Firms that clean hotels and hospitals under contract need a mobile robot that disinfects empty rooms with ultraviolet light. Staff now wheel lamp stands from room to room, which takes time and risks exposure. The robot finds its own way around furniture, shines on all sides, returns to its charging dock and starts from a touch screen. The firms' own technicians change lamps and do repairs on site.

Anyone who walks in must be safe: the stop button and the detection of a person each cut the lamps without software, even with one contact stuck. The outside is wiped daily with disinfectant and stands in its own ultraviolet light.

This is a middle-priced product. The maker is a sheet-metal fabricator with a small machine shop, and can pay for dedicated tools for three pieces at most.

| Target | Value |
|---|---|
| Volume | 200 a year |
| Width, length, height | up to 450 × 600 × 1,600 mm |
| Mass | up to 50 kg, a lift for two |
| Turn on the spot | within a 700 mm circle |
| Germicidal lamp power, 254 nm | 180 W |
| Direct light, all round | from 500 to 1,100 mm above the floor |
| Run with lamps lit | 2 h, drawing up to 280 W |
| Battery | 37 V nominal, for the firms' chargers |
| Speed | at least 0.4 m/s |
| Ramps | 1 in 12 |
| Door sills and dips | 8 mm |
| Tilt without falling | 10° |
| Stop button height | 600 to 1,700 mm |
| Dock contacts (given) | two, 76 × 10 mm, centred 108.5 and 129.5 mm above the floor |

## Design

**What the rooms ask of the drive**

I budget 45 kg, or 441 N. On a 1 in 12 ramp, gravity takes 36.6 N, acceleration at 0.3 m/s² 13.5 N and rolling about 9 N: 59 N in all. On two 140 mm wheels that is 59 × 0.07 / 2 = 2.1 N m each. The worst wheel load is half the robot, 220 N.

A tall lamp mast on a narrow base makes tipping the other hard case, so the battery and drives go low and the mast stays light.

**Choices that shape the robot**

| Question | Option | Outcome |
|---|---|---|
| Floor contact | Two driven wheels, one caster | With the axle in the middle, for the tightest turn, nothing supports the rear half |
| | Six rigid wheels | An 8 mm dip lifts a driven wheel off the floor |
| | **Four casters, two sprung driven wheels** | Wide support and steady grip; turns about its middle |
| Light | Three 60 W lamps | One dead lamp leaves a dark sector |
| | **Six 30 W lamps** | At least two face every direction |
| Room scanner | On the deck | Scans above 384 mm, over a suitcase lying flat, and stands in the lamps' light |
| | **In a slot in the base** | Scans between 201 and 250 mm |
| Body | Moulded covers | Uses up the three tools |
| | **Folded, welded steel** | No dedicated tools |

The slot's back wall is a blunt V with 45° flanks, which leaves the scanner 270°.

**Keeping two tyres on the floor**

Each driven wheel hangs on a trailing arm, with its pivot 80 mm ahead of the axle and its spring 130 mm behind the pivot. The spring gives 0.74 N/mm × 45 mm = 33 N, so 33 × 130 / 80 = 54 N at the tyre. With the wheel's own weight I estimate 80 N. The ramp then needs a grip of 59 / 160 = 0.37.

A 10 mm pin in a 19 mm hole, 37 mm from the pivot, stops the arm at 7° each way: about 9.7 mm at the wheel. The pivot pin runs in two flanged plain bushes. The bent steel carrier is located by two dowels, because its angle sets the wheel's toe.

**A motor inside each wheel**

At 2.1 N m no gearbox is needed. An outer-rotor motor rated at 3.5 N m, 7 N m peak, fits inside the tyre. At 410° a second it gives 0.5 m/s.

The fixed shaft is clamped 34 mm inboard of the tyre's middle. A 220 N load, with 154 N of side grip at the floor, puts 7.5 + 10.8 = 18.3 N m on the section across its 13 mm flats, about 60 MPa in C45 steel. The two bearings, 32 mm apart, then see up to about 455 N each, far below the smaller one's static rating of about 2.4 kN. The air gap is 0.5 mm, so a guide bar screwed into the shaft's tip holds the rotor central while the magnets pull it on.

**One profile as mast, reflector and duct**

The column is a 190 mm aluminium extrusion with six troughs. Each lamp shines about 73° to either side before the trough's edge cuts it off; at 60° pitch the sectors overlap. Lamp leads run inside the column, sheathed, and low-voltage cables have their own conduit.

A 40 N push at the head gives 40 × 0.98 = 39 N m at the deck. With six M6 screws on an 87.5 mm radius, the worst sees 2 × 39 / (6 × 0.0875) = 149 N. The thin deck is only clamped there; a 4.76 mm foot plate beneath carries the mast.

**Cutting the light when someone walks in**

Four person sensors with 110° fields look out and down from the head at 90° spacing. The lamps' supply passes two relays in series. Each coil has its own contact in the stop button and in every sensor, with no software between. The drives also have two relays, on the stop button alone.

**Power and cooling**

The pack holds 37 × 20.8 = 770 Wh. At 280 W, using four fifths of it, that is 2.2 h. It lies on the chassis plate under a shelf that carries inverter, ballasts, computer and power board. A rear fan blows over the shelf, and the air leaves through the scanner slot's ceiling.

**Pieces at 200 a year**

| Pieces | Material | Process, and what it asks |
|---|---|---|
| Body, deck, vent panel | steel DC01, 1.2 mm | laser, bend, weld, powder coat; straight bends, ground mitres |
| Shelf, battery tray, guards | steel DC01, 1.9 mm | laser, bend; zinc or powder |
| Arm carriers, shaft clamps, feet | steel S355 | laser, drilled in jigs; carriers bent and reamed; feet bent before drilling, as one hole lies 4 mm from a bend, then powder-coated |
| Chassis, head floor | aluminium 6061-T6 | laser, tapped in a jig |
| Deck support, foot plate | aluminium 5052-H32 | laser, bend; an alloy that bends |
| Swing arms | aluminium 6061-T6 | milled from bar |
| Hub cups, covers, posts, screw recesses | aluminium 6061-T6 | turned; each hub bearing seat cut in one chucking with its register |
| Motor shafts | steel C45 | turned, milled, seats ground |
| Arm pins | stainless steel 303 | turned |
| Wheel springs; power board | spring steel; FR4 | coiled; etched and soldered |
| Column | aluminium 6063-T6 | extruded, sawn; screw ports in the profile |
| Head front and back | ABS | moulded; split upright so that the screen pod leaves its core |
| Turret, switch well, dock carrier, fan duct | PA12 | powder printed, no tools |
| Charging strips | copper | laser, gold over nickel |
| Foot gasket; windows | silicone; acrylic | laser |

Bought: motor parts, bearings, casters, lamps and holders, battery, driver, ballasts, inverter, sensors, screen and switches.

**Building it, and opening it again**

Carriers, hubs, casters, feet and battery go on the chassis. The welded body drops over them; the loaded shelf slides in from behind, and the rear wall closes the base. The mast is wired on the bench, lowered on and held by six deck screws. Then come lamps, head and vent panel.

A lamp comes out with a quarter turn. For the shelf, take out the lamps, draw two plugs behind the vent panel and undo the six deck screws: deck and mast lift off together, about 11 kg by estimate. Scanner and depth camera come out downward on their hatch.

**Check against the brief**

| Target | Verdict |
|---|---|
| 200 a year, tools for three pieces | met: column die and two head moulds |
| Size | met: 346 mm over the body, 395 with casters swung out, 448 over the feet, whose drilling jig must place their tips within the 0.5 mm a side that screw play leaves; 529 long over the start button; 1,447 high |
| 50 kg | met by estimate: 45 kg, which leaves 5 kg for the brakes that the model lacks |
| 700 mm circle | met: 630 mm over the corners |
| 180 W of lamps | met: 6 × 30 W |
| Light from 500 to 1,100 mm | met: glass from 412 to 1,270 mm |
| 2 h | met by calculation: 2.2 h |
| 280 W | to be tested: lamps 222, electronics 38, driving about 10 W, before converter losses and the brakes' coils |
| 37 V | met: ten lithium-ion cells in series, 3.7 V each |
| 0.4 m/s | met: 0.5 m/s |
| 1 in 12 ramp | met in driving: 2.1 of 3.5 N m, and a grip of 0.37 against an assumed 0.6; missed in standing without power, as nothing holds the wheels |
| 8 mm sills and dips | to be tested, forward only: 9.7 mm of travel keeps both tyres down in a dip, but the casters must climb out of it as over a sill |
| 10° tilt | to be tested: with casters turned inward and the centre of gravity at an estimated 0.39 m, the upper casters lift near 10°, and near 14° it drops on to its feet |
| Stop button height | met: top at 1,430 mm |
| Dock contacts | met: two, 76 × 10 mm, at 108.5 and 129.5 mm |
| Lamp cut-out | to be tested: by the circuit, one stuck contact leaves the second relay to cut the lamps; each contact must be held shut in turn, and the distance at which the sensors find a person measured |
| Disinfectant, ultraviolet | to be tested on samples of the coated steel, painted ABS, windows and seals; what fails needs another material or coat |
| Finding its way, docking, start from the screen, repairs on site | to be tested: the sensors, screen and hatches are drawn, the software isn't |
| Middle price | not costed: bought parts and shop hours at 200 a year must be priced before release |

Weak spots, and what each still needs:

- **Sills.** Two front casters at 70 N each would need about 122 N to climb a square 8 mm edge, against 100 N of rated thrust. Driving forward, though, each tyre's thrust acts 56 mm below its arm's pivot and presses the tyre down by 56 / 80 of itself. At 47 N a wheel, each tyre carries 80 + 33 = 113 N and each caster (441 − 226) / 4 = 54 N, so the climb takes only 122 × 54 / 70 = 94 N. Rolling drag uses up the rest of the rated thrust; the motors' peak is 200 N. In reverse the thrust lifts the tyres instead, so the robot crosses sills forward only. The driven wheels themselves need a grip of √(70² − 62²) / 62 = 0.52 on the edge, and more with rolling drag, against an assumed 0.6: a standing start must be tested.
- **Side pushes.** About 23 N at the head lifts the casters on one side if they are turned inward, and 29 N if they trail straight. A wider body would resist more but weigh more, and at 448 mm its corners would sweep 691 mm of the 700 mm circle. So four bent steel feet under the chassis catch the robot, 224 mm out on each side and 12 mm above the floor, which clears an 8 mm sill by 4 mm. With the casters straight, it leans 8° before they touch. Its weight then acts 169 mm inside the feet, and the near tyre still pushes up 83 mm inside them: it withstands (441 × 0.169 − 80 × 0.083) / 1.36 = 50 N. With the casters swung out, the worst case for a slow push, it leans 11.5°, its weight acts 144 mm inside the feet, and it withstands only (441 × 0.144 − 80 × 0.083) / 1.36 = 42 N. The whole robot on one foot puts 441 × 0.062 = 27 N m on the foot where its upper bend begins. Even if the 11 × 7.94 mm left beside the hole for the body's screw took all of that, it would see about 235 MPa, and S355 yields at 355. A sudden push is harder: with the casters straight, 40 N held through the lean does 40 × 1.36 × 0.14 = 7.6 J of work, and lifting the robot takes up only 441 × 0.0156 = 6.9 J. The rest, 0.7 J, is swing. Once on its feet, the robot has 10 N in hand, which takes up only (10 × 1.36)² / (2 × 441 × 0.39) = 0.5 J, so by this sum it goes over. Before release, more of the weight must sit low in the base, or the feet nearer the floor; then the 40 N push must be tested both slow and sudden. The computer steers by the feet's 448 mm, as they reach past the body, so they cost the robot the gaps narrower than that.
- **Ramps without power: missed.** There is no holding brake. The driver shorts the windings, which slows the robot to a creep but doesn't hold it. The hub has no room for a brake, so each driven wheel needs a spring-applied shoe on its tyre, in the space above it, that holds more than 37 × 0.07 / 2 = 1.3 N m without power. The 280 W sum leaves 10 W for both coils and the converter losses. Still to be worked out are the shoe's lever, spring and magnet, how it follows the wheel's 9.7 mm of travel each way, and how the drives' relays feed it. The model that follows doesn't have this brake, and that holds up its release.
- **Lamps without a guard.** They stand almost flush with the column's ribs, and a guard would shade them. They are bought in an FEP sleeve, 0.25 mm thick, that holds glass and mercury if one breaks; the light this costs has to be measured.

design.py (build123d, millimetres) builds the pieces and their assembly, and ends with product, the parts list, where each made piece names the folder of its shop programs. Part 1 of 4:

FILE: design.py
"""Autonomous UV-C disinfection robot: two sprung hub motors, four casters, six 30 W lamps and a head with a touch screen.

The front faces -y and the robot's left is +x.
"""

import functools
import math

from build123d import *


# ---- Stock and holes
SKIN_T, BRACKET_T, PLATE_T, SUPPORT_T, HEAVY_T, PANE_T = 1.21, 1.9, 3.04, 4.76, 7.94, 2
CLEAR = {3: 3.4, 4: 4.5, 5: 5.5, 6: 6.6}  # ISO 273, medium
CLINCH = {3: 4.2, 4: 5.4, 5: 6.4}  # holes for self-clinching nuts and standoffs
BLADE, BLADE_X = (0.8, 6.3, 10), 5.4  # DIN 46244 push-on tab
SWITCH_HOLE = 22.5  # IEC 60947-5-1, 22 mm operators
GROMMET_HOLE, BIG_GROMMET_HOLE, GROMMET_LIP, GROMMET_WALL = 22, 46, 1.5, 2.5

# ---- Body
WIDTH, LENGTH = 346, 526
SKIRT_Z, SLOT_LOW, SLOT_HIGH, DECK_Z, BEVEL = 100, 201, 250, 384, 19
SHOULDER_Z = DECK_Z - BEVEL
COS45 = math.cos(math.radians(45))
SKIN_R = 2 * SKIN_T
SETBACK = SKIN_R * math.tan(math.radians(22.5))
RIM_LAP, RIM_SEAL, MITRE_GAP = 11, (5, 1), 0.3  # the walls' rims lap under the deck's bevel, on foam tape
RIM_DEPTH = SKIN_T + RIM_SEAL[1]
WALL_TOP = SHOULDER_Z - RIM_DEPTH / COS45 - SETBACK
REAR_PLAY, REAR_FLANGE = 0.4, 8  # the rear wall's flanges slip between the coated sides
INNER_X, INNER_Y = WIDTH / 2 - SKIN_T, LENGTH / 2 - SKIN_T
NOSE_R = 15
SLOT_END_Y, PROW_Y, PROW_LAND = -24, -158, 6
PROW_X = INNER_X - (SLOT_END_Y - PROW_Y)  # flanks at 45 degrees leave the lidar 270 degrees
WINDOW, WINDOW_Z, PANE_LAP = (77, 29), 131, 5
RECESS_YS, RECESS_RIM, RECESS_PROUD = (-142, 14, 191), 17, 1
RECESS_D, RECESS_BORE, RECESS_DEPTH, RECESS_FLOOR, RECESS_HOLE = 14, 10, 12, 3, CLEAR[5]
LUG_HOLE, LUG_Y, LUG_W, LUG_LEG, REAR_LUG_X, TIE_Z = 19, 124, 22, 28, 93, 330
OUTLET, OUTLET_XS, OUTLET_Y = (50, 5), (-115, -55, 55, 115), -252  # the air leaves by the lidar slot's ceiling

# ---- Rear wall
VENT, VENT_Z, VENT_SCREWS = (186, 86), 290, (174, 73)
HATCH, HATCH_R = (166, 74), 8
GRILLE_Z, GRILLE_PITCH, GRILLE_COUNT, GRILLE_HOLE = 266, 4, (40, 5), 2.8
FILTER, DUCT_DEPTH, DUCT_WALL, DUCT_FLOOR, DUCT_SCREWS = (160, 20, 4), 14, 1.6, 2, 120
FAN, FAN_T, FAN_HOLES = 60, 15, 50
WELL_X, WELL_Z, WELL_D, WELL_DEPTH, WELL_WALL = 74, 174, 57, 20, 2.5
ISOLATOR, ISOLATOR_BUSH = (43, 43, 52), 7.5  # body of the main switch
REAR_WINDOW, REAR_WINDOW_Z = (60, 40), 190
JACK_X, START_X, FITTING_Z = -74, -108, 181
STRIP_ZS, STRIP_SLOT, STRIP_COLLAR, STRIP, STRIP_T = (129.5, 108.5), (83, 15.5), (82, 14.5), (76, 10), 9.53
STRIP_SCREWS, STRIP_TAP, STRIP_DRILL = 50, 6.3, 7.5
TAB_W, TAB_Z = 116, 63
SONAR_PITCH, SONAR_Z, SONAR_HOLE, SONAR_D = 29, 83, 20, 18
DOCK_Y, DOCK_T, DOCK_W, DOCK_FOOT, DOCK_SCREWS = 246, 15, 92, 5.5, (114, 251)
STRIP_BACK, SONAR_SCREWS, MAST_T, RECEIVER_SCREWS = 9, 60, 4, 26
COLLAR_PROUD, TAB_WINDOW = 0.5, (22, 10)

# ---- Wheels
WHEEL_D, WHEEL_W, WHEEL_X = 140, 46, 141  # 5.5 inch hub
AXLE_Z = WHEEL_D / 2
DISH_D, DISH_DEPTH = 100, 0.8
CASTER_X, CASTER_Y, CASTER_D, CASTER_W, CASTER_TRAIL, FORK_W = 139, 197, 65, 24, 26, 55
CASTER_HOLES, CASTER_PLATE_T = (42, 84), 2.5
GUARD_X0, GUARD_X1, GUARD_Y, GUARD_Z = 42, 168, 93, 35
KEEL_W, KEEL_Y, KEEL_Z = 56, 85, 37
TUNNEL_Y0, TUNNEL_Y1 = 118, 261
FLANGE, FLANGE_HOLE = 18, 11  # feet of the brackets, from their wall
GUARD_SCREW_XS, KEEL_SCREWS, TUNNEL_SCREW_YS = (90, 146), 32, (135, 230)
CATCH_X0, CATCH_X1, CATCH_X2, CATCH_W, CATCH_Z = 115, 178, 224, 22, 12  # feet that catch a tipping robot, 4 mm clear of sills
CATCH_SCREW_XS, CATCH_WAY = (121, 136), 11  # the body's side screws pass through the feet

# ---- Hub motor, along its axis from the middle of the tyre, outboard positive
HUB_D, HUB_BORE, HUB_MOUTH, HUB_FLOOR, HUB_FACE = 118, 102, -18, 13, 23
HUB_SCREW_R, HUB_SCREW_N, HUB_TAP, HUB_DRILL = 54.5, 6, 9, 12
MAGNET_L, MAGNET_ID, POLES, STATOR_D, STACK_L, TEETH, COIL_L = 20, 91, 20, 90, 18, 18, 24
MAGNET_T = 2  # the rest of the ring is the steel that closes the magnets' flux
INNER_BEARING, OUTER_BEARING = (17, 22.8, 35, 10), (12, 17.1, 28, 8)  # 6003 and 6001: bore, between the rings, outside, width
SEAL = (17, 30, 5)  # DIN 3760
COVER_BACK, COVER_FACE, COVER_SPIGOT, COVER_BOSS_D = -27, -23, -15.5, 43
SHAFT_END, SHAFT_SHOULDER, COLLAR_Z0, COLLAR_Z1, SHAFT_TIP = -70, -34, -10, -2, 20.5
SHAFT_D, SHAFT_FLATS, COLLAR_D, STATOR_FLAT = 16, 13, 22, 7
SHAFT_BORE, SHAFT_MOUTH, SHAFT_BORE_DEPTH, LEAD_HOLE, LEAD_Z = 8.5, 10, 66, 6, -6
SEAT_PLAY, HOUSING_FIT = 0.01, 0.02  # the standing inner rings slide on g6 seats; the turning outer rings are pressed into N7
N7 = {28: (-0.028, -0.007), 35: (-0.033, -0.008)}  # ISO 286, by the bearing's outside
GLUE_GAP, SPIGOT_PLAY = 0.06, 0.04  # bonded seats; the cover's register
WAVE, WAVE_GAP, WAVE_FREE = (12.2, 16.8, 0.3), 0.5, 1.2  # wave washer behind the cup's bearing: it alone preloads the pair
WAVE_BITE = 0.3  # the washer's drawn depth in the ring that it presses on
ABUTMENT_BAND = 0.05  # each way, on the lengths of cup, cover and shaft that set the washer's gap
SHAFT_STEP = HUB_FLOOR - WAVE_GAP
# A guide bar screws into the shaft's tip through the cup's eye, and pilots the cup's bearing before the magnets reach the stator.
GUIDE_TAP, GUIDE_DRILL, HUB_EYE, HUB_CAP = 9, 12, 24, (40, 0.6, 0.7)
PEG_D, PEG_R, PEG_ANGLES, PEG_PLAY = 2.5, 38, (20, 100), 0.05  # pegs on two coil formers locate the Hall board

# ---- Suspension
ARM_X, ARM_W, ARM_BOTTOM, ARM_TOP, ARM_NOSE = 85, 44, 43, 76, 9
PIVOT_Y, PIVOT_Z, PIN_D, PIN_PLAY, BUSH_D, BUSH_L, BUSH_FLANGE, BUSH_LEAD = -80, 56, 10, 0.04, 12, 12, 1, 0.4
STOP_OFFSET, STOP_HOLE = 37, 19
SWING = 7  # degrees each way: 10 mm at the wheel
TAIL_Y, NOSE_TOP, TAIL_TOP, SPRING_Y, SPRING_SEAT_Z, SPRING_POCKET = 23, 69, 54, 50, 51, 26
SPRING_D, SPRING_WIRE, SPRING_COILS, SPRING_FREE = 24, 1.6, 8, 95
BUFFER = (15, 35)  # meets the arm just before the stop pin bears
CLAMP_SCREWS, CLAMP_TAP, CLAMP_DRILL, SHAFT_SLOT = (26, 29), 14, 18, 16.1
CARRIER_GAP, CARRIER_Y0, CARRIER_Y1, CARRIER_Z = 46.6, -90, -31, 45
CARRIER_Y, CARRIER_SCREWS, CARRIER_DOWELS = (CARRIER_Y0 + CARRIER_Y1) / 2, (20, 34), (0, 46)
DOWEL, DOWEL_PLAY = (4, 10), 0.03
DOWEL_FLOAT = 1  # the rear dowel stands in a slot so much longer, which takes up the scatter of their pitch
PIN_GRIP, PIN_L, PIN_HEAD, PIN_GROOVE = 53.2, 57, (14, 2.5), (8, 1.1)  # groove for DIN 6799 size 8

# ---- Frame
CHASSIS, CHASSIS_R, CHASSIS_Z = (340, 520), 13, 101
CHASSIS_TOP = CHASSIS_Z + HEAVY_T
WHEEL_NOTCH_X, WHEEL_NOTCH_L, DOCK_NOTCH_Y = 111, 144, 240
LEAD_NOTCH_W, LEAD_NOTCH_Y = 26, 216  # room for the lower strip's receptacle
INLET, INLET_Y, INLET_PITCH, INLET_COUNT = (16, 8), 198, 16, 6
MOTOR_LEAD_X = 20
POSTS = [(50, -120), (-50, -120), (108, 136), (-108, 136)]
POST_D, LOWER_POST_L, UPPER_POST_L, POST_TAP, POST_DRILL, STUD_L = 19.05, 146, 115, 14, 18, 25
SHELF_Z = CHASSIS_TOP + LOWER_POST_L
SHELF_TOP = SHELF_Z + BRACKET_T
SHELF_W, SHELF_Y0, SHELF_Y1, SHELF_RIM = 341, -247, 248, 16
BAFFLE, BAFFLE_X = (80, 12), 124  # the shelf reaches the walls, so that the fan's air must pass inverter, computer and ballasts
SHELF_WAYS = [(0, -60), (130, 176), (-130, 176)]
SUPPORT_Z = SHELF_TOP + UPPER_POST_L
SUPPORT_TOP = SUPPORT_Z + SUPPORT_T
SUPPORT_Y0, SUPPORT_Y1, SUPPORT_LIP = -160, 209, 10
SUPPORT_WINDOW, FOOT_BAYS, FOOT_PILOT = (230, 200), ((210, -95), (170, 135)), 12
FOOT_Z = DECK_Z - SKIN_T - SUPPORT_T

# ---- Electrics in the base
BATTERY, BATTERY_Y = (190, 156, 75), 100  # 10S8P of 18650 cells
TRAY_RIM, STRAP_W, MAT_T, PAD_T = 22, 40, 2, 4
BATTERY_Z, BATTERY_PLAY = CHASSIS_TOP + BRACKET_T + MAT_T, 1
STRAP_H = MAT_T + BATTERY[2] + PAD_T + BRACKET_T
STRAP_X = BATTERY[0] / 2 + BATTERY_PLAY + BRACKET_T
LIDAR_Y, LIDAR_D, LIDAR_HOLE = -202, 40, 57
LIDAR_Z, LIDAR_SCREWS, STAND = 163, 40, (120, 60)
SENSOR_HATCH, SENSOR_HATCH_SCREWS, SENSOR_NOTCH_Y = (158, 114), (142, 80), -151
CAMERA, CAMERA_SCREWS = (90, 25, 25), 45
EAR_T, SOCKET_H = {3: 3, 4: 3.5}, 4  # mounting ears by their screw
DRIVER, DRIVER_AT, DRIVER_HOLES = (126, 94, 34), (0, -62), (139, 64)
BALLAST, BALLAST_YS, BALLAST_HOLES = (254, 30, 28), (-231, -189, -147), (267, 0)
INVERTER, INVERTER_AT, INVERTER_HOLES = (90, 160, 55), (92, -10), (103, 120)
COMPUTER, COMPUTER_AT, COMPUTER_HOLES = (92, 106, 42), (-92, -47), (105, 80)
HATCH_ROW = 216  # fuse and both plugs of the mast lie just inside the vent hatch
FUSE, FUSE_AT, FUSE_HOLES = (34, 20, 26), (-14, HATCH_ROW), (47, 0)
LAMP_SOCKET, LAMP_SOCKET_AT, LAMP_SOCKET_HOLES = (96, 26, 22), (78, HATCH_ROW), (109, 0)
HEAD_SOCKET, HEAD_SOCKET_AT, HEAD_SOCKET_HOLES = (56, 26, 22), (-86, HATCH_ROW), (69, 0)
LAMP_PLUG, LAMP_PLUG_AT, HEAD_PLUG, HEAD_PLUG_AT = (60, 18, 30), (64, HATCH_ROW), (28, 18, 30), (-76, HATCH_ROW)
PLUG_DEPTH, PLUG_PITCH, LANE_PITCH, RISER_R = 10, 7, 4.5, 14
LATCH_W, LATCH_BARB, LATCH_Z = 8, 0.5, 8
EARTH_BAR, EARTH_AT, EARTH_HOLES, EARTH_PITCH = (56, 12, 14), (0, 30), (69, 0), 7
BOARD, BOARD_T, BOARD_AT, BOARD_STANDOFF = (180, 120), 1.6, (0, 138), 10
BOARD_HOLE_XS, BOARD_HOLE_Y = (-85, 18, 85), 55
SOCKET_PEG, SOCKET_PEGS = 3, 12.3  # Mega-Fit header
BOARD_Z = SHELF_Z + BOARD_STANDOFF
PLUGS = {"battery": (-74, 45), "drives": (-39.5, 47), "lamps": (0, 48), "switch": (36, 47), "dock": (53, 49), "jack": (68, 50),
         "start": (-71, -54), "beacon": (-58, -54), "sonar": (-44, -54), "serial": (-27, -54), "head": (-2, -53),
         "fan": (40, -54), "lidar": (55, -54), "computer": (72, -53.5)}

# ---- Column
COLUMN_Y, COLUMN_R, COLUMN_L, COLUMN_WALL = 18, 95, 911.5, 2.5
LAMPS, LAMP_R, LAMP_ANGLE, TROUGH_R, TROUGH_AT = 6, 83, 20, 27, 90
RIB_ANGLE = LAMP_ANGLE + 180 / LAMPS
PORT_R, PORT_BOSS, PORT_CORE, PORT_SLIT, PORT_TAP = 87.5, 11, 5, 2.5, 20
LAMP_D, LAMP_L, CAP_L, LAMP_PIN, LAMP_PIN_L, LAMP_PIN_PITCH = 25.7, 894.6, 18, 2.4, 7.1, 12.7  # IEC 60081 T8 with G13 caps
SLEEVE_T = 0.25  # FEP, holds the glass if a lamp breaks
HOLDER_D, HOLDER_H, HOLDER_SCREWS, HOLDER_TAIL = 26, 8, 20, 10
GASKET_R, GASKET_BORE, GASKET_T = 97, 112, 2
FOOT_WASHER = (6.4, 12, 1.6)  # the column stands on six washers, which stop the gasket's squeeze at a fifth
CONDUIT_D, CONDUIT_BORE, CONDUIT_R, CONDUIT_PROUD = 20, 17, 62, 5  # keeps the low-voltage cables from the lamp leads
CONDUIT_HOLE = CONDUIT_D + 2 * GROMMET_WALL
BOND_BOSS, BOND_CORE, BOND_SLIT, BOND_TAP, BOND_HOLE = 9, 3.3, 1.6, 10, 20  # the column's earth port
COLUMN_Z = DECK_Z + FOOT_WASHER[2]
COLUMN_TOP = COLUMN_Z + COLUMN_L

# ---- Head, from the middle of its lower rim
HEAD_R, CROWN_R, HEAD_H, HEAD_SHOULDER, SHOULDER_R = 140, 113, 133, 109, 16
CROWN_LEAN = math.atan2(HEAD_R - CROWN_R, HEAD_H - HEAD_SHOULDER)
DRUM_H = HEAD_SHOULDER - SHOULDER_R * math.tan(CROWN_LEAN / 2)
HEAD_WALL, ROOF_T = 3, 3.75  # the roof takes the blow on the stop button
ROOF_COVE, BEZEL_COVE, LEDGE_COVES = 4, 2.5, (0.8, 1.5)  # radii of the inside corners; the ledges' lie under and over them
FLOOR_RECESS, FLOOR_R = 13, 136
HEAD_Z = COLUMN_TOP - FLOOR_RECESS
FLOOR_TOP = COLUMN_TOP + PLATE_T
# Rows of the shell: height, radius of the drum, reach and half width of the screen pod, share of the pod
CHIN = [(z, HEAD_R, 182, 93, share) for z, share in ((0, 0), (6, 0.01), (12, 0.07), (18, 0.22), (24, 0.46), (30, 0.73), (36, 1))]
SHOULDER = [(DRUM_H + SHOULDER_R * math.sin(a), HEAD_R - SHOULDER_R * (1 - math.cos(a)), reach, 91, 1) for a, reach in ((0, 144), (CROWN_LEAN / 2, 140), (CROWN_LEAN, 137))]
CHEEK = [CHIN[-1], (72, HEAD_R, 161, 92, 1), SHOULDER[0]]
CROWN = [SHOULDER[-1], (121, 126.5, 133, 91, 1), (HEAD_H, CROWN_R, 126, 84, 1)]
BLEND_ANGLES, POD_CORNER = (90, 62, 55, 24), 8
HEAD_LAP, LAP_GAP = 3, 0.1  # two mouldings bonded at a half lap, as no core leaves the pod downward
HEAD_DRAW = 1.5  # each half leaves its core this many degrees above the level, which is the roof's draft
NOTCH_D, NOTCH_FLARE = 7, 8  # the cable notch in the roof's seam, and the degrees of draft on its flanks
SCREEN, SCREEN_R, GLASS_T, SCREEN_LEAN, SCREEN_Y, SCREEN_Z = (180, 102), 6, 1.5, 28, -144, 79
PANEL, BEZEL_T = (165, 94, 5), 4  # 7 inch panel
SCREEN_PLANE = Plane(Location((0, SCREEN_Y, SCREEN_Z), (90 - SCREEN_LEAN, 0, 0)))
CHIN_PLANE = Plane(Location((0, -155, 26), (90 - HEAD_DRAW, 0, 0)))
PILOT_X, PILOT_BACK = 37, 4
USB_D, USB_L, USB_RIM, MIC_D, MIC_L = 10, 10, 12, 4, 3
USB_PLANE = Plane(Location((71, -154, 25), (157, 5, 0)))  # square to the chin, so that a plug has room
MIC_PLANES = [Plane(Location((60, -157, 25.4), (156, 4, 0))), Plane((0, 97, HEAD_H))]
TURRET_D, TURRET_H, TURRET_WALL, SKYLIGHT_D = 58, 30, 2.5, 55
STOP_Y, STOP_D, STOP_FLUTES = 75, 30, 8
TURRET_SCREW_R, EYE_SCREWS, ANTENNA_AT = 22, 22, (-70, -35)
BOSS_R, BOSS_ANGLES, LEDGE_R, LEDGE_T, INSERT_D = 128.5, (-60, -120, 60, 120), 121, 3, 5
LEDGE_Z, LEDGE_BLEND = FLOOR_RECESS + PLATE_T, 40
HMI, HMI_HOLES, HMI_STANDOFF = (100, 70), (92, 62), 25
ROUTER, ROUTER_AT, ROUTER_HOLES = (58, 50, 22), (88, 0), (71, 0)  # in the plastic head, which lets its radio out
# The person sensors look through the head's floor, 45 degrees down: they see from 6 degrees under the level to the deck
SENSOR, SENSOR_R, SENSOR_ANGLE, SENSOR_HOLES, SENSOR_NOSE, SENSOR_LEADS = (24, 18, 16), 110, 35, (37, 0), 16, 12
SPEAKER, SPEAKER_Y, SPEAKER_HOLES = (40, 28, 15), 106, (53, 0)

# ---- Patterns that two pieces share
SIDES = (1, -1)
ON = (Align.CENTER, Align.CENTER, Align.MIN)
UNDER = (Align.CENTER, Align.CENTER, Align.MAX)


def grid(span, at=(0, 0)):
    """The corners of a rectangle about a point, or the ends of a line."""
    return list(dict.fromkeys((at[0] + i * span[0] / 2, at[1] + j * span[1] / 2) for i in SIDES for j in SIDES))


def spots(places, span):
    """That grid at each of the places."""
    return [tuple((place * Pos(p)).position)[:2] for place in places for p in grid(span)]


def circle_of(r, angles):
    """Places on a circle, each with its x outward."""
    return [Rot(0, 0, a) * Pos(r, 0) for a in angles]


CASTER_XY = [(s * CASTER_X, y) for y in (-CASTER_Y, CASTER_Y) for s in SIDES]
CASTER_SCREW_XY = [p for at in CASTER_XY for p in grid(CASTER_HOLES, at)]
GUARD_SCREW_XY = [(s * x, t * (GUARD_Y + FLANGE_HOLE)) for s in SIDES for x in GUARD_SCREW_XS for t in SIDES]
KEEL_SCREW_XY = grid((KEEL_SCREWS, 2 * (KEEL_Y + FLANGE_HOLE)))
TUNNEL_SCREW_XY = [(s * (TAB_W / 2 + FLANGE_HOLE), y) for s in SIDES for y in TUNNEL_SCREW_YS]
BELLY_SCREW_XY = GUARD_SCREW_XY + KEEL_SCREW_XY + TUNNEL_SCREW_XY
CARRIER_SCREW_XY, DOWEL_XY = ([p for s in SIDES for p in grid(span, (s * ARM_X, CARRIER_Y))] for span in (CARRIER_SCREWS, CARRIER_DOWELS))
HATCH_SCREW_XY = grid(SENSOR_HATCH_SCREWS, (0, LIDAR_Y))
STRAP_SCREW_XY = grid((2 * (STRAP_X + FLANGE_HOLE), 0), (0, BATTERY_Y))
DOCK_SCREW_XY = grid((DOCK_SCREWS[0], 0), (0, DOCK_SCREWS[1]))
CATCH_SCREW_XY = [p for x in CATCH_SCREW_XS for p in grid((2 * x, 2 * LUG_Y))]
SIDE_LUGS = [Location((x, y, CHASSIS_TOP), (0, 0, 180 * (x < 0))) for x, y in grid((2 * (INNER_X - LUG_HOLE), 2 * LUG_Y))]
REAR_LUGS = [Location((s * REAR_LUG_X, INNER_Y - LUG_HOLE, CHASSIS_TOP), (0, 0, 90)) for s in SIDES]
TIES = [Pos(s * (INNER_X - LUG_HOLE), INNER_Y - LUG_HOLE, TIE_Z) for s in SIDES]  # where the rear wall's top is screwed to the sides
LUG_XY = spots(SIDE_LUGS + REAR_LUGS, (0, 0))
CHASSIS_EARTH, FOOT_EARTH, HEAD_EARTH = (0, 5), (104, 70), (-66, 12)
BOND_PLACE = Rot(0, 0, LAMP_ANGLE - 120) * Pos(TROUGH_AT, 0) * Rot(0, 0, 135) * Pos(TROUGH_R + 2 * COLUMN_WALL, 0)
CONDUIT_AT = spots(circle_of(CONDUIT_R, [RIB_ANGLE + 60]), (0, 0))[0]
SCREWED_TABS = [Pos(*CHASSIS_EARTH, CHASSIS_TOP) * Rot(0, 0, -90), Pos(0, COLUMN_Y, COLUMN_TOP) * BOND_PLACE,
                Pos(0, COLUMN_Y) * Pos(*HEAD_EARTH, FLOOR_TOP), *(Location((0, DOCK_Y + STRIP_BACK, z), (90, 0, a)) for z, a in zip(STRIP_ZS, (0, 180)))]
FOOT_TAB = Location((*FOOT_EARTH, FOOT_Z), (180, 0, 0))
WELDED_TABS = [Location((-INNER_X, 60, 310), (0, 90, 0)), Location((-120, INNER_Y, 348), (90, 0, 90)), Location((10, 228, DECK_Z - SKIN_T), (180, 0, 0))]
SPRING_XY = grid((2 * ARM_X, 0), (0, SPRING_Y))
CHASSIS_THREADS = {4: [*BELLY_SCREW_XY, *HATCH_SCREW_XY, *DOCK_SCREW_XY, *grid(DRIVER_HOLES, DRIVER_AT), *SPRING_XY, CHASSIS_EARTH],
                   5: CASTER_SCREW_XY + STRAP_SCREW_XY + CATCH_SCREW_XY, 6: CARRIER_SCREW_XY}
GROMMET_XY = grid((2 * MOTOR_LEAD_X, 0))
UNIT_SCREW_XY = [*(p for y in BALLAST_YS for p in grid(BALLAST_HOLES, (0, y))), *grid(INVERTER_HOLES, INVERTER_AT),
                 *grid(COMPUTER_HOLES, COMPUTER_AT), *grid(FUSE_HOLES, FUSE_AT), *grid(EARTH_HOLES[::-1], EARTH_AT),
                 *grid(LAMP_SOCKET_HOLES, LAMP_SOCKET_AT), *grid(HEAD_SOCKET_HOLES, HEAD_SOCKET_AT)]
BALLAST_VENT_XY = [(x, (a + b) / 2) for x in OUTLET_XS for a, b in zip(BALLAST_YS, BALLAST_YS[1:])]
BOARD_HOLE_XY = [(x, s * BOARD_HOLE_Y) for x in BOARD_HOLE_XS for s in SIDES]
BOARD_SCREW_XY = [(BOARD_AT[0] + x, BOARD_AT[1] + y) for x, y in BOARD_HOLE_XY]
LAMP_ANGLES = [LAMP_ANGLE + k * 360 / LAMPS for k in range(LAMPS)]
RIB_ANGLES = [RIB_ANGLE + k * 360 / LAMPS for k in range(LAMPS)]
LAMP_PLACES, PORT_PLACES = circle_of(LAMP_R, LAMP_ANGLES), circle_of(PORT_R, RIB_ANGLES)
HOLDER_SCREW_XY = spots(LAMP_PLACES, (0, HOLDER_SCREWS))
BOSS_PLACES = circle_of(BOSS_R, BOSS_ANGLES)
SENSOR_PLACES = [place * Rot(0, 0, 90) for place in circle_of(SENSOR_R, range(SENSOR_ANGLE, 360, 90))]
ROUTER_SCREW_XY = grid(ROUTER_HOLES[::-1], ROUTER_AT)
MODULE_SCREW_XY = spots(SENSOR_PLACES, SENSOR_HOLES) + grid(SPEAKER_HOLES, (0, SPEAKER_Y))
TURRET_PLACES = circle_of(TURRET_SCREW_R, (90, 210, 330))
HUB_PLACES = circle_of(HUB_SCREW_R, [k * 360 / HUB_SCREW_N for k in range(HUB_SCREW_N)])
RECESS_PLACES = [Location((s * (WIDTH - BEVEL) / 2, y, DECK_Z - BEVEL / 2), (0, s * 45, 0)) for s in SIDES for y in RECESS_YS]


# ---- Sketches and cutters that several pieces use
def folded(plane, corners, t):
    """The section of a bent sheet from the corners of its middle line; the inside radius is one thickness."""
    with BuildSketch(plane) as sketch:
        with BuildLine():
            FilletPolyline(*corners, radius=1.5 * t)
        trace(line_width=t)
    return sketch.sketch


def hat(plane, half, height):
    """A hat section in bracket sheet by its outside sizes, with its feet on zero; a negative height hangs."""
    m = math.copysign(BRACKET_T / 2, height)
    x = half - BRACKET_T / 2
    return folded(plane, [(-half - FLANGE, m), (-x, m), (-x, height - m), (x, height - m), (x, m), (half + FLANGE, m)], BRACKET_T)


def outline(corners, plane=Plane.XZ):
    """A closed outline; on its own plane, the half section of a round piece in (radius, z)."""
    with BuildSketch(plane) as sketch:
        with BuildLine():
            Polyline(*corners, close=True)
        make_face()
    return sketch.sketch


def tapped_hole(d, thread, depth):
    """A blind tapped hole below z = 0: the thread at its major diameter, then the tap drill with its point."""
    r = {3: 2.5, 4: 3.3, 5: 4.2, 6: 5}[d] / 2
    point = r / math.tan(math.radians(59))
    with BuildPart() as hole:
        revolve(outline([(0, 0), (d / 2, 0), (d / 2, -thread), (r, -thread), (r, -depth), (0, -depth - point)]), Axis.Z)
    return hole.part


def column_holes():
    """The holes at both ends of the column: its screws, the lamp holders, the lamp leads and the conduit."""
    with BuildSketch() as holes:
        for d, places in ((BIG_GROMMET_HOLE, [(0, 0)]), (CONDUIT_HOLE, [CONDUIT_AT]), (CLEAR[6], PORT_PLACES),
                          (HOLDER_TAIL + 0.4, LAMP_PLACES), (CLEAR[3], HOLDER_SCREW_XY)):
            with Locations(places):
                Circle(d / 2)
    return holes.sketch


def make_ring(bore, outside, width):
    with BuildPart() as ring:
        with BuildSketch():
            Circle(outside / 2)
            Circle(bore / 2, mode=Mode.SUBTRACT)
        extrude(amount=width)
    return ring.part


# ---- Body: white steel sheet, TIG welded and ground
def slot_plan(front):
    """The plan of the lidar slot's floor and ceiling, which reach a welding land past the prow."""
    half = [(INNER_X, front), (INNER_X, SLOT_END_Y + PROW_LAND), (PROW_X, PROW_Y + PROW_LAND)]
    return outline(half + [(-x, y) for x, y in reversed(half)], Plane.XY)


def wall_rim(span, root):
    """The rim of a wall that lies on z = 0, outside down, with its top edge along x: bent in by 45 degrees, and mitred."""
    slope = RIM_LAP + RIM_DEPTH - SETBACK
    tip = span / 2 - (RIM_LAP + RIM_DEPTH + SKIN_T) * COS45 - MITRE_GAP
    with BuildPart() as rim:
        revolve(outline([(-root, 0), (root, 0), (root, SKIN_T), (-root, SKIN_T)]), Axis((0, 0, SKIN_R), (1, 0, 0)), 45)
        flat = Plane(Location((0, 0, SKIN_R), (45, 0, 0)) * Pos(0, 0, -SKIN_R))
        extrude(outline([(-root, 0), (root, 0), (tip, slope), (-tip, slope)], flat), SKIN_T)
    return rim.part


def make_body_side():
    """The right one. Its rim laps under the deck's bevel, and is notched for the three screw recesses."""
    y, nose = LENGTH / 2, NOSE_R - LENGTH / 2
    corners = [(nose, SKIRT_Z), (y, SKIRT_Z), (y, WALL_TOP), (-y, WALL_TOP), (-y, SLOT_HIGH), (SLOT_END_Y, SLOT_HIGH), (SLOT_END_Y, SLOT_LOW), (nose, SLOT_LOW)]
    rim = wall_rim(LENGTH, y - 2)
    with BuildPart() as side:
        extrude(outline([(u, z - SKIRT_Z) for u, z in corners], Plane.XY), SKIN_T)
        with Locations((0, WALL_TOP - SKIRT_Z)):
            add(rim)
        with Locations([Location((u, DECK_Z - BEVEL / 2 - SKIRT_Z, BEVEL / 2), (45, 0, 0)) for u in RECESS_YS]):
            Cylinder(RECESS_D / 2 + 0.5, RECESS_DEPTH, align=ON, mode=Mode.SUBTRACT)
    return side.part


def make_body_side_left():
    with BuildPart() as side:
        mirror(make_body_side(), about=Plane.YZ)
    return side.part


def make_body_rear():
    half, height = INNER_X - REAR_PLAY, WALL_TOP - SKIRT_Z
    rim = wall_rim(WIDTH, half - SKIN_R)
    with BuildPart() as rear:
        with BuildSketch():
            Rectangle(2 * (half - SKIN_R), height, align=(Align.CENTER, Align.MIN))
            Rectangle(TAB_W, SKIRT_Z - TAB_Z, align=(Align.CENTER, Align.MAX))
            fillet(vertices().group_by(Axis.Y)[0], 2)
            with Locations((0, VENT_Z - SKIRT_Z)):
                RectangleRounded(*HATCH, HATCH_R, mode=Mode.SUBTRACT)
                with GridLocations(*VENT_SCREWS, 2, 2):
                    Circle(CLINCH[3] / 2, mode=Mode.SUBTRACT)
            with Locations((0, REAR_WINDOW_Z - SKIRT_Z)):
                Rectangle(*REAR_WINDOW, mode=Mode.SUBTRACT)
            with Locations([(0, z - SKIRT_Z) for z in STRIP_ZS]):
                SlotOverall(*STRIP_SLOT, mode=Mode.SUBTRACT)
            for x, z, d in ((WELL_X, WELL_Z, WELL_D), (JACK_X, FITTING_Z, 8.3), (START_X, FITTING_Z, SWITCH_HOLE),
                            (SONAR_PITCH / 2, SONAR_Z, SONAR_HOLE), (-SONAR_PITCH / 2, SONAR_Z, SONAR_HOLE)):
                with Locations((x, z - SKIRT_Z)):
                    Circle(d / 2, mode=Mode.SUBTRACT)
        extrude(amount=SKIN_T)
        for s in SIDES:
            x, top = s * (half - SKIN_R), height - SKIN_T
            revolve(outline([(0, 0), (top, 0), (top, SKIN_T), (0, SKIN_T)], Plane.YZ.offset(x)), Axis((x, 0, SKIN_R), (0, -s, 0)), 90)
            with Locations((s * (half - SKIN_T / 2), top / 2, SKIN_R)):
                Box(SKIN_T, top, REAR_FLANGE - SKIN_R, align=ON)
        with Locations((0, height)):
            add(rim)
    return rear.part


def make_body_nose():
    with BuildPart() as nose:
        with BuildSketch():
            with Locations((0, LENGTH / 2)):
                RectangleRounded(WIDTH, LENGTH, NOSE_R)
                RectangleRounded(2 * INNER_X, 2 * INNER_Y, NOSE_R - SKIN_T, mode=Mode.SUBTRACT)
            Rectangle(WIDTH, 2 * NOSE_R, mode=Mode.INTERSECT)
        extrude(amount=SLOT_LOW - SKIRT_Z)
        with BuildSketch(Plane.XZ), Locations((0, WINDOW_Z - SKIRT_Z)):
            Rectangle(*WINDOW)
        extrude(amount=-SKIN_T, mode=Mode.SUBTRACT)
    return nose.part


def make_body_brow():
    m, height = SKIN_T / 2, WALL_TOP - SLOT_HIGH
    rim = wall_rim(WIDTH, WIDTH / 2 - 2)
    with BuildPart() as brow:
        extrude(folded(Plane.YZ, [(0, m), (m - LENGTH / 2, m), (m - LENGTH / 2, height)], SKIN_T), INNER_X, both=True)
        extrude(slot_plan(-LENGTH / 2), height, mode=Mode.INTERSECT)
        with Locations(Plane((0, -LENGTH / 2, height), (-1, 0, 0), (0, 1, 0))):
            add(rim)
        with BuildSketch(), Locations(BALLAST_VENT_XY + [(x, OUTLET_Y) for x in OUTLET_XS]):
            SlotOverall(*OUTLET)
        extrude(amount=SKIN_T, mode=Mode.SUBTRACT)
    return brow.part


def make_slot_floor():
    with BuildPart() as floor:
        extrude(slot_plan(-INNER_Y), SKIN_T)
        fillet(edges().filter_by(Axis.Z).group_by(Axis.Y)[0], NOSE_R - SKIN_T)
        with Locations((0, LIDAR_Y)):
            Hole(LIDAR_HOLE / 2)
    return floor.part


def make_slot_prow():
    m = SKIN_T / 2
    half = [(INNER_X - m * COS45, SLOT_END_Y - PROW_Y + m * COS45), (PROW_X - m * math.tan(math.radians(22.5)), m)]
    with BuildPart() as prow:
        extrude(folded(Plane.XY, half + [(-x, y) for x, y in reversed(half)], SKIN_T), SLOT_HIGH - SLOT_LOW, dir=(0, 0, 1))
    return prow.part


def make_body_lug():
    m = PLATE_T / 2
    with BuildPart() as lug:
        extrude(folded(Plane.XZ, [(LUG_HOLE - LUG_LEG, m), (LUG_HOLE - m, m), (LUG_HOLE - m, LUG_LEG)], PLATE_T), LUG_W / 2, both=True)
        Hole(CLINCH[5] / 2)
    return lug.part


def make_deck():
    """One sheet, clamped between the column and the foot plate."""
    x, y, slope = WIDTH / 2 - BEVEL - SETBACK, LENGTH / 2 - BEVEL - SETBACK, BEVEL / COS45 - SETBACK
    holes = column_holes()
    with BuildPart() as deck:
        with BuildSketch():
            Rectangle(2 * x, 2 * y)
            with Locations((0, COLUMN_Y)):
                add(holes, mode=Mode.SUBTRACT)
        extrude(amount=-SKIN_T)
        for turn, out, half in ((0, x, y), (90, y, x), (180, x, y), (270, y, x)):
            bend = Rot(0, 0, turn) * Pos(out, 0, -SKIN_R)
            root = outline([(-half, SKIN_T), (half, SKIN_T), (half, SKIN_R), (-half, SKIN_R)], Plane(bend * Plane.YZ.location))
            revolve(root, Axis(bend.position, bend.y_axis.direction), 45)
            near, far = half + 0.75, half + 0.75 + slope * COS45  # the mitres close to a hairline, and are welded and ground
            extrude(outline([(0, -near), (slope, -far), (slope, far), (0, near)], Plane(bend * Rot(0, 45, 0) * Pos(0, 0, SKIN_T))), SKIN_T)
        with Locations((0, 0, -DECK_Z)), Locations(RECESS_PLACES):
            Cylinder(RECESS_D / 2 + 0.5, 4 * SKIN_T, mode=Mode.SUBTRACT)
    return deck.part


def make_screw_recess():
    r, rim, floor = RECESS_D / 2, RECESS_RIM / 2, RECESS_FLOOR - RECESS_DEPTH
    with BuildPart() as cup:
        revolve(outline([(0, floor), (RECESS_BORE / 2, floor), (RECESS_BORE / 2, RECESS_PROUD), (rim - 0.4, RECESS_PROUD), (rim, RECESS_PROUD - 0.4),
                         (rim, 0), (r, 0), (r, 0.5 - RECESS_DEPTH), (r - 0.5, -RECESS_DEPTH), (0, -RECESS_DEPTH)]), Axis.Z)
        Hole(RECESS_HOLE / 2)
    return cup.part


def make_vent_panel():
    with BuildPart() as panel:
        with BuildSketch():
            RectangleRounded(*VENT, 3)
            with GridLocations(*VENT_SCREWS, 2, 2):
                Circle(CLEAR[3] / 2, mode=Mode.SUBTRACT)
            with Locations((0, GRILLE_Z - VENT_Z)), GridLocations(GRILLE_PITCH, GRILLE_PITCH, *GRILLE_COUNT):
                Circle(GRILLE_HOLE / 2, mode=Mode.SUBTRACT)
        extrude(amount=SKIN_T)
    return panel.part


def make_fan_duct():
    """Lies on the vent panel, z = 0, so that the fan draws through grille and filter only."""
    length, width, r, floor = HATCH[0] - 2, HATCH[1] - 2, HATCH_R - 1, DUCT_DEPTH - DUCT_FLOOR
    low, top = -width / 2 + 1, GRILLE_Z - VENT_Z + FILTER[1] / 2
    with BuildPart() as duct:
        with BuildSketch():
            RectangleRounded(length, width, r)
        extrude(amount=DUCT_DEPTH)
        with BuildSketch():
            RectangleRounded(length - 2 * DUCT_WALL, width - 2 * DUCT_WALL, r - DUCT_WALL)
        extrude(amount=floor, mode=Mode.SUBTRACT)
        for x in (-70, -48, 48, 70):  # ribs that hold the filter against the grille
            extrude(outline([(low, floor), (low, FILTER[2]), (top, FILTER[2]), (top, 0), (top + 3, 0), (top + 3, floor)], Plane.YZ.offset(x)), DUCT_WALL / 2, both=True)
        with BuildSketch(Plane.XY.offset(floor)), GridLocations(FAN_HOLES, FAN_HOLES, 2, 2):
            Circle(INSERT_D)
        extrude(amount=FILTER[2] - floor)
        with BuildSketch():
            Circle(FAN / 2 - 2)
            with GridLocations(FAN_HOLES, FAN_HOLES, 2, 2):
                Circle(INSERT_D / 2)
            with GridLocations(DUCT_SCREWS, 0, 2, 1):
                Circle(CLEAR[4] / 2 - 0.25)
        extrude(amount=DUCT_DEPTH, mode=Mode.SUBTRACT)
    return duct.part


def pane(opening):
    with BuildPart() as glass:
        with BuildSketch():
            RectangleRounded(opening[0] + 2 * PANE_LAP, opening[1] + 2 * PANE_LAP, 3)
        extrude(amount=PANE_T)
    return glass.part


def make_front_window():
    return pane(WINDOW)


def make_rear_window():
    return pane(REAR_WINDOW)


def make_switch_well():
    r, back = WELL_D / 2, WELL_DEPTH + WELL_WALL
    with BuildPart() as well:
        revolve(outline([(r, 0), (r + 6, 0), (r + 6, 2), (r + WELL_WALL, 2), (r + WELL_WALL, back), (0, back), (0, WELL_DEPTH), (r, WELL_DEPTH)]), Axis.Z)
        Hole(SWITCH_HOLE / 2)
    return well.part


def make_dock_carrier():
    """Insulates the charging strips and holds the docking sensors; it stands on the chassis, z = 0."""
    back = Plane.XZ.shift_origin((0, 0, -CHASSIS_TOP))
    low, high = SONAR_Z - 14, STRIP_ZS[0] + 11
    with BuildPart() as carrier:
        with BuildSketch(back), Locations((0, (low + high) / 2)):
            RectangleRounded(DOCK_W, high - low, 3)
        extrude(amount=-DOCK_T)
        with BuildSketch(back), Locations((0, high)):
            Rectangle(40, REAR_WINDOW_Z + 12 - high, align=(Align.CENTER, Align.MIN))
        extrude(amount=-MAST_T)
        with BuildSketch(back), Locations([(0, z) for z in STRIP_ZS]):  # collars that line the rear wall's slots
            SlotOverall(*STRIP_COLLAR)
        extrude(amount=DOCK_Y - LENGTH / 2 - COLLAR_PROUD)
        with BuildSketch(), Locations(grid((DOCK_SCREWS[0] - 2, 0), (0, DOCK_SCREWS[1] - DOCK_Y + 1))):
            RectangleRounded(24, 16, 2)
        extrude(amount=DOCK_FOOT)
        with Locations([(x, y - DOCK_Y) for x, y in DOCK_SCREW_XY]):
            Hole(CLEAR[4] / 2)
        with BuildSketch(back.offset(-STRIP_BACK)), Locations([(0, z) for z in STRIP_ZS]):
            SlotOverall(STRIP[0] + 0.6, STRIP[1] + 0.6)
        extrude(amount=-DOCK_T, mode=Mode.SUBTRACT)
        with BuildSketch(back):
            with Locations([(0, z) for z in STRIP_ZS]):
                RectangleRounded(*TAB_WINDOW, 1)
            for pitch, z, d in (*((STRIP_SCREWS, z, CLEAR[3]) for z in STRIP_ZS), (SONAR_PITCH, SONAR_Z, SONAR_D + 0.6),
                                (SONAR_SCREWS, SONAR_Z, 2.3), (RECEIVER_SCREWS, REAR_WINDOW_Z, CLEAR[3])):
                with Locations(grid((pitch, 0), (0, z))):
                    Circle(d / 2)
        extrude(amount=-DOCK_T, mode=Mode.SUBTRACT)
    return carrier.part


def make_charging_strip():
    with BuildPart() as strip:
        with BuildSketch():
            SlotOverall(*STRIP)
        extrude(amount=STRIP_T)
        with Locations((0, 0, STRIP_T)):
            add(tapped_hole(4, STRIP_TAP, STRIP_DRILL), mode=Mode.SUBTRACT)
            with GridLocations(STRIP_SCREWS, 0, 2, 1):
                add(tapped_hole(3, STRIP_TAP, STRIP_DRILL), mode=Mode.SUBTRACT)
    return strip.part


# ---- Frame
def make_chassis():
    holes = [*CHASSIS_THREADS.items(), (DOWEL[0], DOWEL_XY), (CLEAR[6], POSTS + LUG_XY), (GROMMET_HOLE, GROMMET_XY)]
    with BuildPart() as chassis:
        with BuildSketch():
            RectangleRounded(*CHASSIS, CHASSIS_R)
            with GridLocations(CHASSIS[0], 0, 2, 1):
                RectangleRounded(CHASSIS[0] - 2 * WHEEL_NOTCH_X, WHEEL_NOTCH_L, 6, mode=Mode.SUBTRACT)
            with Locations((0, CHASSIS[1] / 2)):
                RectangleRounded(DOCK_W + 4, CHASSIS[1] - 2 * DOCK_NOTCH_Y, 4, mode=Mode.SUBTRACT)
                RectangleRounded(LEAD_NOTCH_W, CHASSIS[1] - 2 * LEAD_NOTCH_Y, 4, mode=Mode.SUBTRACT)
            with Locations((0, -CHASSIS[1] / 2)):
                RectangleRounded(STAND[0] + 4, CHASSIS[1] + 2 * SENSOR_NOTCH_Y, 4, mode=Mode.SUBTRACT)
            with Locations((0, INLET_Y)), GridLocations(INLET_PITCH, 0, INLET_COUNT, 1):
                SlotOverall(*INLET, rotation=90, mode=Mode.SUBTRACT)
            for d, places in holes:
                with Locations(places):
                    Circle(d / 2, mode=Mode.SUBTRACT)
        extrude(amount=HEAVY_T)
    return chassis.part


def make_wheel_guard():
    m, height, tab_end = BRACKET_T / 2, CHASSIS_Z - GUARD_Z, GUARD_X1 - 12
    x, y = GUARD_X1 - m, GUARD_Y - m
    with BuildPart() as guard:
        extrude(folded(Plane.XY.offset(-height), [(GUARD_X0, -y), (x, -y), (x, y), (GUARD_X0, y)], BRACKET_T), height - 0.5, dir=(0, 0, 1))
        Box(2 * (tab_end + 2.5), LENGTH, 3 * BRACKET_T, align=UNDER, mode=Mode.SUBTRACT)
        for s in SIDES:
            foot = folded(Plane.YZ.offset(GUARD_X0), [(s * y, -3 * BRACKET_T), (s * y, -m), (s * (GUARD_Y + FLANGE), -m)], BRACKET_T)
            extrude(foot, tab_end - GUARD_X0, dir=(1, 0, 0))
        with Locations(GUARD_SCREW_XY):
            Hole(CLEAR[4] / 2 + 0.25)
    return guard.part


def make_catch_foot():
    """Hangs under the chassis, z = 0, and reaches out below the body's edge."""
    m, low = HEAVY_T / 2, CATCH_Z - CHASSIS_Z
    x = CATCH_X1 - m
    with BuildPart() as foot:
        extrude(folded(Plane.XZ.offset(CATCH_W / 2), [(CATCH_X0, -m), (x, -m), (x, low + m), (CATCH_X2, low + m)], HEAVY_T), CATCH_W, dir=(0, 1, 0))
        fillet(edges().filter_by(Axis.Z).group_by(Axis.X)[-1], 8)
        with Locations([(x, 0) for x in CATCH_SCREW_XS]):
            Hole(CLEAR[5] / 2 + 0.25)
        with Locations((INNER_X - LUG_HOLE, 0)):
            Hole(CATCH_WAY / 2)
    return foot.part


def make_cable_keel():
    with BuildPart() as keel:
        extrude(hat(Plane.YZ, KEEL_Y, KEEL_Z - CHASSIS_Z), KEEL_W / 2, both=True)
        with Locations(KEEL_SCREW_XY):
            Hole(CLEAR[4] / 2 + 0.25)
    return keel.part


def make_air_tunnel():
    with BuildPart() as tunnel:
        extrude(hat(Plane.XZ, TAB_W / 2, TAB_Z - CHASSIS_Z), TUNNEL_Y1 - TUNNEL_Y0, dir=(0, 1, 0))
        with Locations([(x, y - TUNNEL_Y0) for x, y in TUNNEL_SCREW_XY]):
            Hole(CLEAR[4] / 2 + 0.25)
    return tunnel.part


def make_battery_tray():
    m = BRACKET_T / 2
    y = BATTERY[1] / 2 + BATTERY_PLAY + m
    with BuildPart() as tray:
        extrude(folded(Plane.YZ, [(-y, TRAY_RIM), (-y, m), (y, m), (y, TRAY_RIM)], BRACKET_T), BATTERY[0] / 2, both=True)
        with BuildSketch():
            RectangleRounded(2 * (STRAP_X + FLANGE), STRAP_W, 3)
        extrude(amount=BRACKET_T)
        with Locations([(x, y - BATTERY_Y) for x, y in STRAP_SCREW_XY]):
            Hole(3)
    return tray.part


def make_battery_strap():
    with BuildPart() as strap:
        extrude(hat(Plane.XZ, STRAP_X, STRAP_H), STRAP_W / 2, both=True)
        with Locations([(x, 0) for x, _ in STRAP_SCREW_XY]):
            Hole(CLEAR[5] / 2 + 0.25)
    return strap.part


def make_sensor_hatch():
    """Carries the sensor stand, so that lidar and camera come out downward."""
    with BuildPart() as hatch:
        with BuildSketch():
            RectangleRounded(*SENSOR_HATCH, 5)
            with GridLocations(*SENSOR_HATCH_SCREWS, 2, 2):
                Circle(CLEAR[4] / 2 + 0.25, mode=Mode.SUBTRACT)
            with GridLocations(LIDAR_SCREWS, LIDAR_SCREWS, 2, 2):
                Circle(4, mode=Mode.SUBTRACT)
        extrude(amount=BRACKET_T)
    return hatch.part


def make_sensor_stand():
    eye = WINDOW_Z - CHASSIS_Z
    with BuildPart() as stand:
        extrude(hat(Plane.YZ, STAND[1] / 2, LIDAR_Z - CHASSIS_Z), STAND[0] / 2, both=True)
        with GridLocations(LIDAR_SCREWS, LIDAR_SCREWS, 2, 2):
            Hole(CLEAR[3] / 2)
        with BuildSketch(Plane.XZ), Locations((0, eye)):
            SlotOverall(18, 12)
            with GridLocations(CAMERA_SCREWS, 0, 2, 1):
                Circle(CLEAR[3] / 2)
        extrude(amount=STAND[1], mode=Mode.SUBTRACT)
        with BuildSketch(Plane.XZ), Locations((0, eye)):
            RectangleRounded(70, 26, 5)
        extrude(amount=-STAND[1], mode=Mode.SUBTRACT)
    return stand.part


def post(length):
    with BuildPart() as bar:
        Cylinder(POST_D / 2, length, align=ON)
        chamfer(edges().filter_by(GeomType.CIRCLE), 0.5)
        with Locations(Pos(0, 0, length), Rot(180, 0, 0)):
            add(tapped_hole(6, POST_TAP, POST_DRILL), mode=Mode.SUBTRACT)
    return bar.part


def make_lower_post():
    return post(LOWER_POST_L)


def make_upper_post():
    return post(UPPER_POST_L)


def make_shelf():
    m = BRACKET_T / 2
    x = SHELF_W / 2 - m
    holes = {CLINCH[4]: UNIT_SCREW_XY, CLINCH[3]: BOARD_SCREW_XY, CLEAR[6]: POSTS, BIG_GROMMET_HOLE: SHELF_WAYS}
    with BuildPart() as shelf:
        extrude(folded(Plane.XZ.offset(-SHELF_Y0), [(-x, SHELF_RIM), (-x, m), (x, m), (x, SHELF_RIM)], BRACKET_T), SHELF_Y1 - SHELF_Y0, dir=(0, 1, 0))
        with BuildSketch(), Locations(grid((2 * BAFFLE_X, 0), (0, SHELF_Y1))):
            RectangleRounded(BAFFLE[0], 2 * BAFFLE[1], 2)
        extrude(amount=BRACKET_T)
        with BuildSketch(), Locations(BALLAST_VENT_XY):
            SlotOverall(*OUTLET)
        extrude(amount=BRACKET_T, mode=Mode.SUBTRACT)
        for d, places in holes.items():
            with Locations(places):
                Hole(d / 2)
    return shelf.part


def saddle(z, depth):
    """A plate at that height, with a lip bent down on each side that lies so deep under the deck's bevel."""
    m = SUPPORT_T / 2
    tip = (RECESS_PLACES[0] * Pos(SUPPORT_LIP, 0, -depth - m)).position - (0, 0, z)
    knee = tip.X - (m - tip.Z)
    with BuildPart() as plate:
        extrude(folded(Plane.XZ.offset(-SUPPORT_Y0), [(-tip.X, tip.Z), (-knee, m), (knee, m), (tip.X, tip.Z)], SUPPORT_T), SUPPORT_Y1 - SUPPORT_Y0, dir=(0, 1, 0))
    return plate.part


def make_deck_support():
    """Stays on the posts. The foot plate's lips centre on its lips, and the six deck screws clamp them there."""
    with BuildPart() as support:
        add(saddle(SUPPORT_Z, RECESS_DEPTH + SUPPORT_T))
        with BuildSketch():
            with Locations((0, COLUMN_Y)):
                RectangleRounded(*SUPPORT_WINDOW, 20)
            with Locations((0, SUPPORT_Y1)):  # open to the rear, so that the mast's harness drops in with its plugs at the hatch
                Rectangle(FOOT_BAYS[1][0], 2 * (SUPPORT_Y1 - COLUMN_Y))
        extrude(amount=SUPPORT_T, mode=Mode.SUBTRACT)
        with Locations(POSTS):
            Hole(CLEAR[6] / 2)
        with Locations((0, 0, -SUPPORT_Z)), Locations(RECESS_PLACES):
            Cylinder(CLINCH[5] / 2, 2 * RECESS_DEPTH, align=UNDER, mode=Mode.SUBTRACT)
    return support.part

# ---- Suspension
def make_arm_carrier():
    m, low = PLATE_T / 2, CARRIER_Z - CHASSIS_Z
    x, middle, seat = CARRIER_GAP / 2 + m, (0, CARRIER_Y - PIVOT_Y), DOWEL[0] + DOWEL_PLAY
    rear_dowel, front_dowel = grid(CARRIER_DOWELS, middle)
    with BuildPart() as carrier:
        extrude(folded(Plane.XZ.offset(PIVOT_Y - CARRIER_Y0), [(-x, low), (-x, -m), (x, -m), (x, low)], PLATE_T), CARRIER_Y1 - CARRIER_Y0, dir=(0, 1, 0))
        fillet(edges().filter_by(Axis.X).group_by(Axis.Z)[0], 6)
        with Locations(grid(CARRIER_SCREWS, middle)):
            Hole(CLEAR[6] / 2)
        with Locations(front_dowel):
            Hole(seat / 2)
        with BuildSketch(), Locations(rear_dowel):
            SlotCenterToCenter(DOWEL_FLOAT, seat, rotation=90)
        extrude(amount=-PLATE_T, mode=Mode.SUBTRACT)
        with BuildSketch(Plane.YZ), Locations([(y, PIVOT_Z - CHASSIS_Z) for y in (0, STOP_OFFSET)]):
            Circle(PIN_D / 2)
        extrude(amount=CARRIER_GAP, both=True, mode=Mode.SUBTRACT)
    return carrier.part


def make_swing_arm():
    """Its origin lies on the top face, over the wheel's axle."""
    with BuildPart() as arm:
        with BuildSketch(), Locations((0, SPRING_Y)):
            Rectangle(ARM_W, SPRING_Y - PIVOT_Y + ARM_NOSE, align=(Align.CENTER, Align.MAX))
            Circle(ARM_W / 2)
        extrude(amount=ARM_BOTTOM - ARM_TOP)
        with BuildSketch(), Locations((0, TAIL_Y)):
            Rectangle(ARM_W, 2 * ARM_W, align=(Align.CENTER, Align.MIN))
        extrude(amount=TAIL_TOP - ARM_TOP, mode=Mode.SUBTRACT)
        with BuildSketch(), Locations((0, -TAIL_Y)):
            Rectangle(ARM_W, 2 * ARM_W, align=(Align.CENTER, Align.MAX))
        extrude(amount=NOSE_TOP - ARM_TOP, mode=Mode.SUBTRACT)
        fillet(edges().filter_by(Axis.X).group_by(Axis.Y)[0], ARM_NOSE)  # the nose swings clear of the wheel guard
        with Locations((0, SPRING_Y)):
            Hole(SPRING_POCKET / 2, ARM_TOP - SPRING_SEAT_Z)
        Box(ARM_W, SHAFT_SLOT, ARM_TOP - AXLE_Z + SHAFT_FLATS / 2, align=UNDER, mode=Mode.SUBTRACT)
        with GridLocations(*CLAMP_SCREWS, 2, 2):
            add(tapped_hole(5, CLAMP_TAP, CLAMP_DRILL), mode=Mode.SUBTRACT)
        with BuildSketch(Plane.YZ):
            for y, d in ((PIVOT_Y, BUSH_D), (PIVOT_Y + STOP_OFFSET, STOP_HOLE)):
                with Locations((y, PIVOT_Z - ARM_TOP)):
                    Circle(d / 2)
        extrude(amount=ARM_W, both=True, mode=Mode.SUBTRACT)
        chamfer(edges().filter_by(GeomType.CIRCLE).filter_by(lambda e: abs(e.radius - BUSH_D / 2) < 0.01), BUSH_LEAD)
    return arm.part


def make_shaft_clamp():
    with BuildPart() as clamp:
        with BuildSketch():
            RectangleRounded(ARM_W, 2 * TAIL_Y, 4)
            with GridLocations(*CLAMP_SCREWS, 2, 2):
                Circle(CLEAR[5] / 2, mode=Mode.SUBTRACT)
        extrude(amount=HEAVY_T)
    return clamp.part


def make_arm_pin():
    r, head, groove = (PIN_D - PIN_PLAY) / 2, PIN_HEAD[0] / 2, PIN_GROOVE[0] / 2
    with BuildPart() as pin:
        revolve(outline([(0, -PIN_HEAD[1]), (head, -PIN_HEAD[1]), (head, 0), (r, 0), (r, PIN_GRIP), (groove, PIN_GRIP), (groove, PIN_GRIP + PIN_GROOVE[1]),
                         (r, PIN_GRIP + PIN_GROOVE[1]), (r, PIN_L - 0.8), (r - 0.8, PIN_L), (0, PIN_L)]), Axis.Z)
    return pin.part


def make_wheel_spring():
    return make_ring(SPRING_D - 2 * SPRING_WIRE, SPRING_D, CHASSIS_Z - SPRING_SEAT_Z)  # the coil's envelope, as fitted


# ---- Hub motor
def make_motor_shaft():
    r, inner, outer, seat = SHAFT_D / 2, (INNER_BEARING[0] - SEAT_PLAY) / 2, (OUTER_BEARING[0] - SEAT_PLAY) / 2, (SHAFT_D - GLUE_GAP) / 2
    bore, bottom = SHAFT_BORE / 2, SHAFT_END + SHAFT_BORE_DEPTH
    with BuildPart() as shaft:
        revolve(outline([(bore, SHAFT_END + (SHAFT_MOUTH / 2 - bore) / math.tan(math.radians(30))), (SHAFT_MOUTH / 2, SHAFT_END),
                         (r - 0.5, SHAFT_END), (r, SHAFT_END + 0.5), (r, SHAFT_SHOULDER), (inner, SHAFT_SHOULDER + 1.5), (inner, COLLAR_Z0),
                         (COLLAR_D / 2, COLLAR_Z0), (COLLAR_D / 2, COLLAR_Z1), (seat, COLLAR_Z1), (seat, SHAFT_STEP - 0.3), (seat - 0.3, SHAFT_STEP), (outer, SHAFT_STEP),
                         (outer, SHAFT_TIP - 0.5), (outer - 0.5, SHAFT_TIP), (0, SHAFT_TIP), (0, bottom + bore / math.tan(math.radians(70))), (bore, bottom)]), Axis.Z)
        with Locations([(0, s * (SHAFT_FLATS / 2 + r), SHAFT_END) for s in SIDES]):
            Box(SHAFT_D, SHAFT_D, SHAFT_SHOULDER - SHAFT_END, align=ON, mode=Mode.SUBTRACT)
        with Locations((0, STATOR_FLAT + r, COLLAR_Z1)):
            Box(SHAFT_D, SHAFT_D, SHAFT_STEP - COLLAR_Z1, align=ON, mode=Mode.SUBTRACT)
        with BuildSketch(Plane.XZ), Locations((0, LEAD_Z)):
            Circle(LEAD_HOLE / 2)
        extrude(amount=-COLLAR_D, mode=Mode.SUBTRACT)
        with Locations((0, 0, SHAFT_TIP)):
            add(tapped_hole(5, GUIDE_TAP, GUIDE_DRILL), mode=Mode.SUBTRACT)
    return shaft.part


def make_hub_cup():
    r, bore, seat, deep = HUB_D / 2, HUB_BORE / 2, (OUTER_BEARING[2] - HOUSING_FIT) / 2, HUB_FLOOR + OUTER_BEARING[3]
    eye, dish = HUB_EYE / 2, HUB_FACE - DISH_DEPTH
    with BuildPart() as cup:
        revolve(outline([(eye, dish), (DISH_D / 2 - DISH_DEPTH, dish), (DISH_D / 2, HUB_FACE), (r - 1, HUB_FACE), (r, HUB_FACE - 1), (r, HUB_MOUTH),
                         (bore + 0.4, HUB_MOUTH), (bore, HUB_MOUTH + 0.4), (bore, MAGNET_L / 2), (bore - 2, MAGNET_L / 2), (bore - 2, HUB_FLOOR),
                         (seat + 0.5, HUB_FLOOR), (seat, HUB_FLOOR + 0.5), (seat, deep), (eye, deep)]), Axis.Z)
        with Locations(Location((0, 0, HUB_MOUTH), (180, 0, 0))), Locations(HUB_PLACES):
            add(tapped_hole(3, HUB_TAP, HUB_DRILL), mode=Mode.SUBTRACT)
    return cup.part
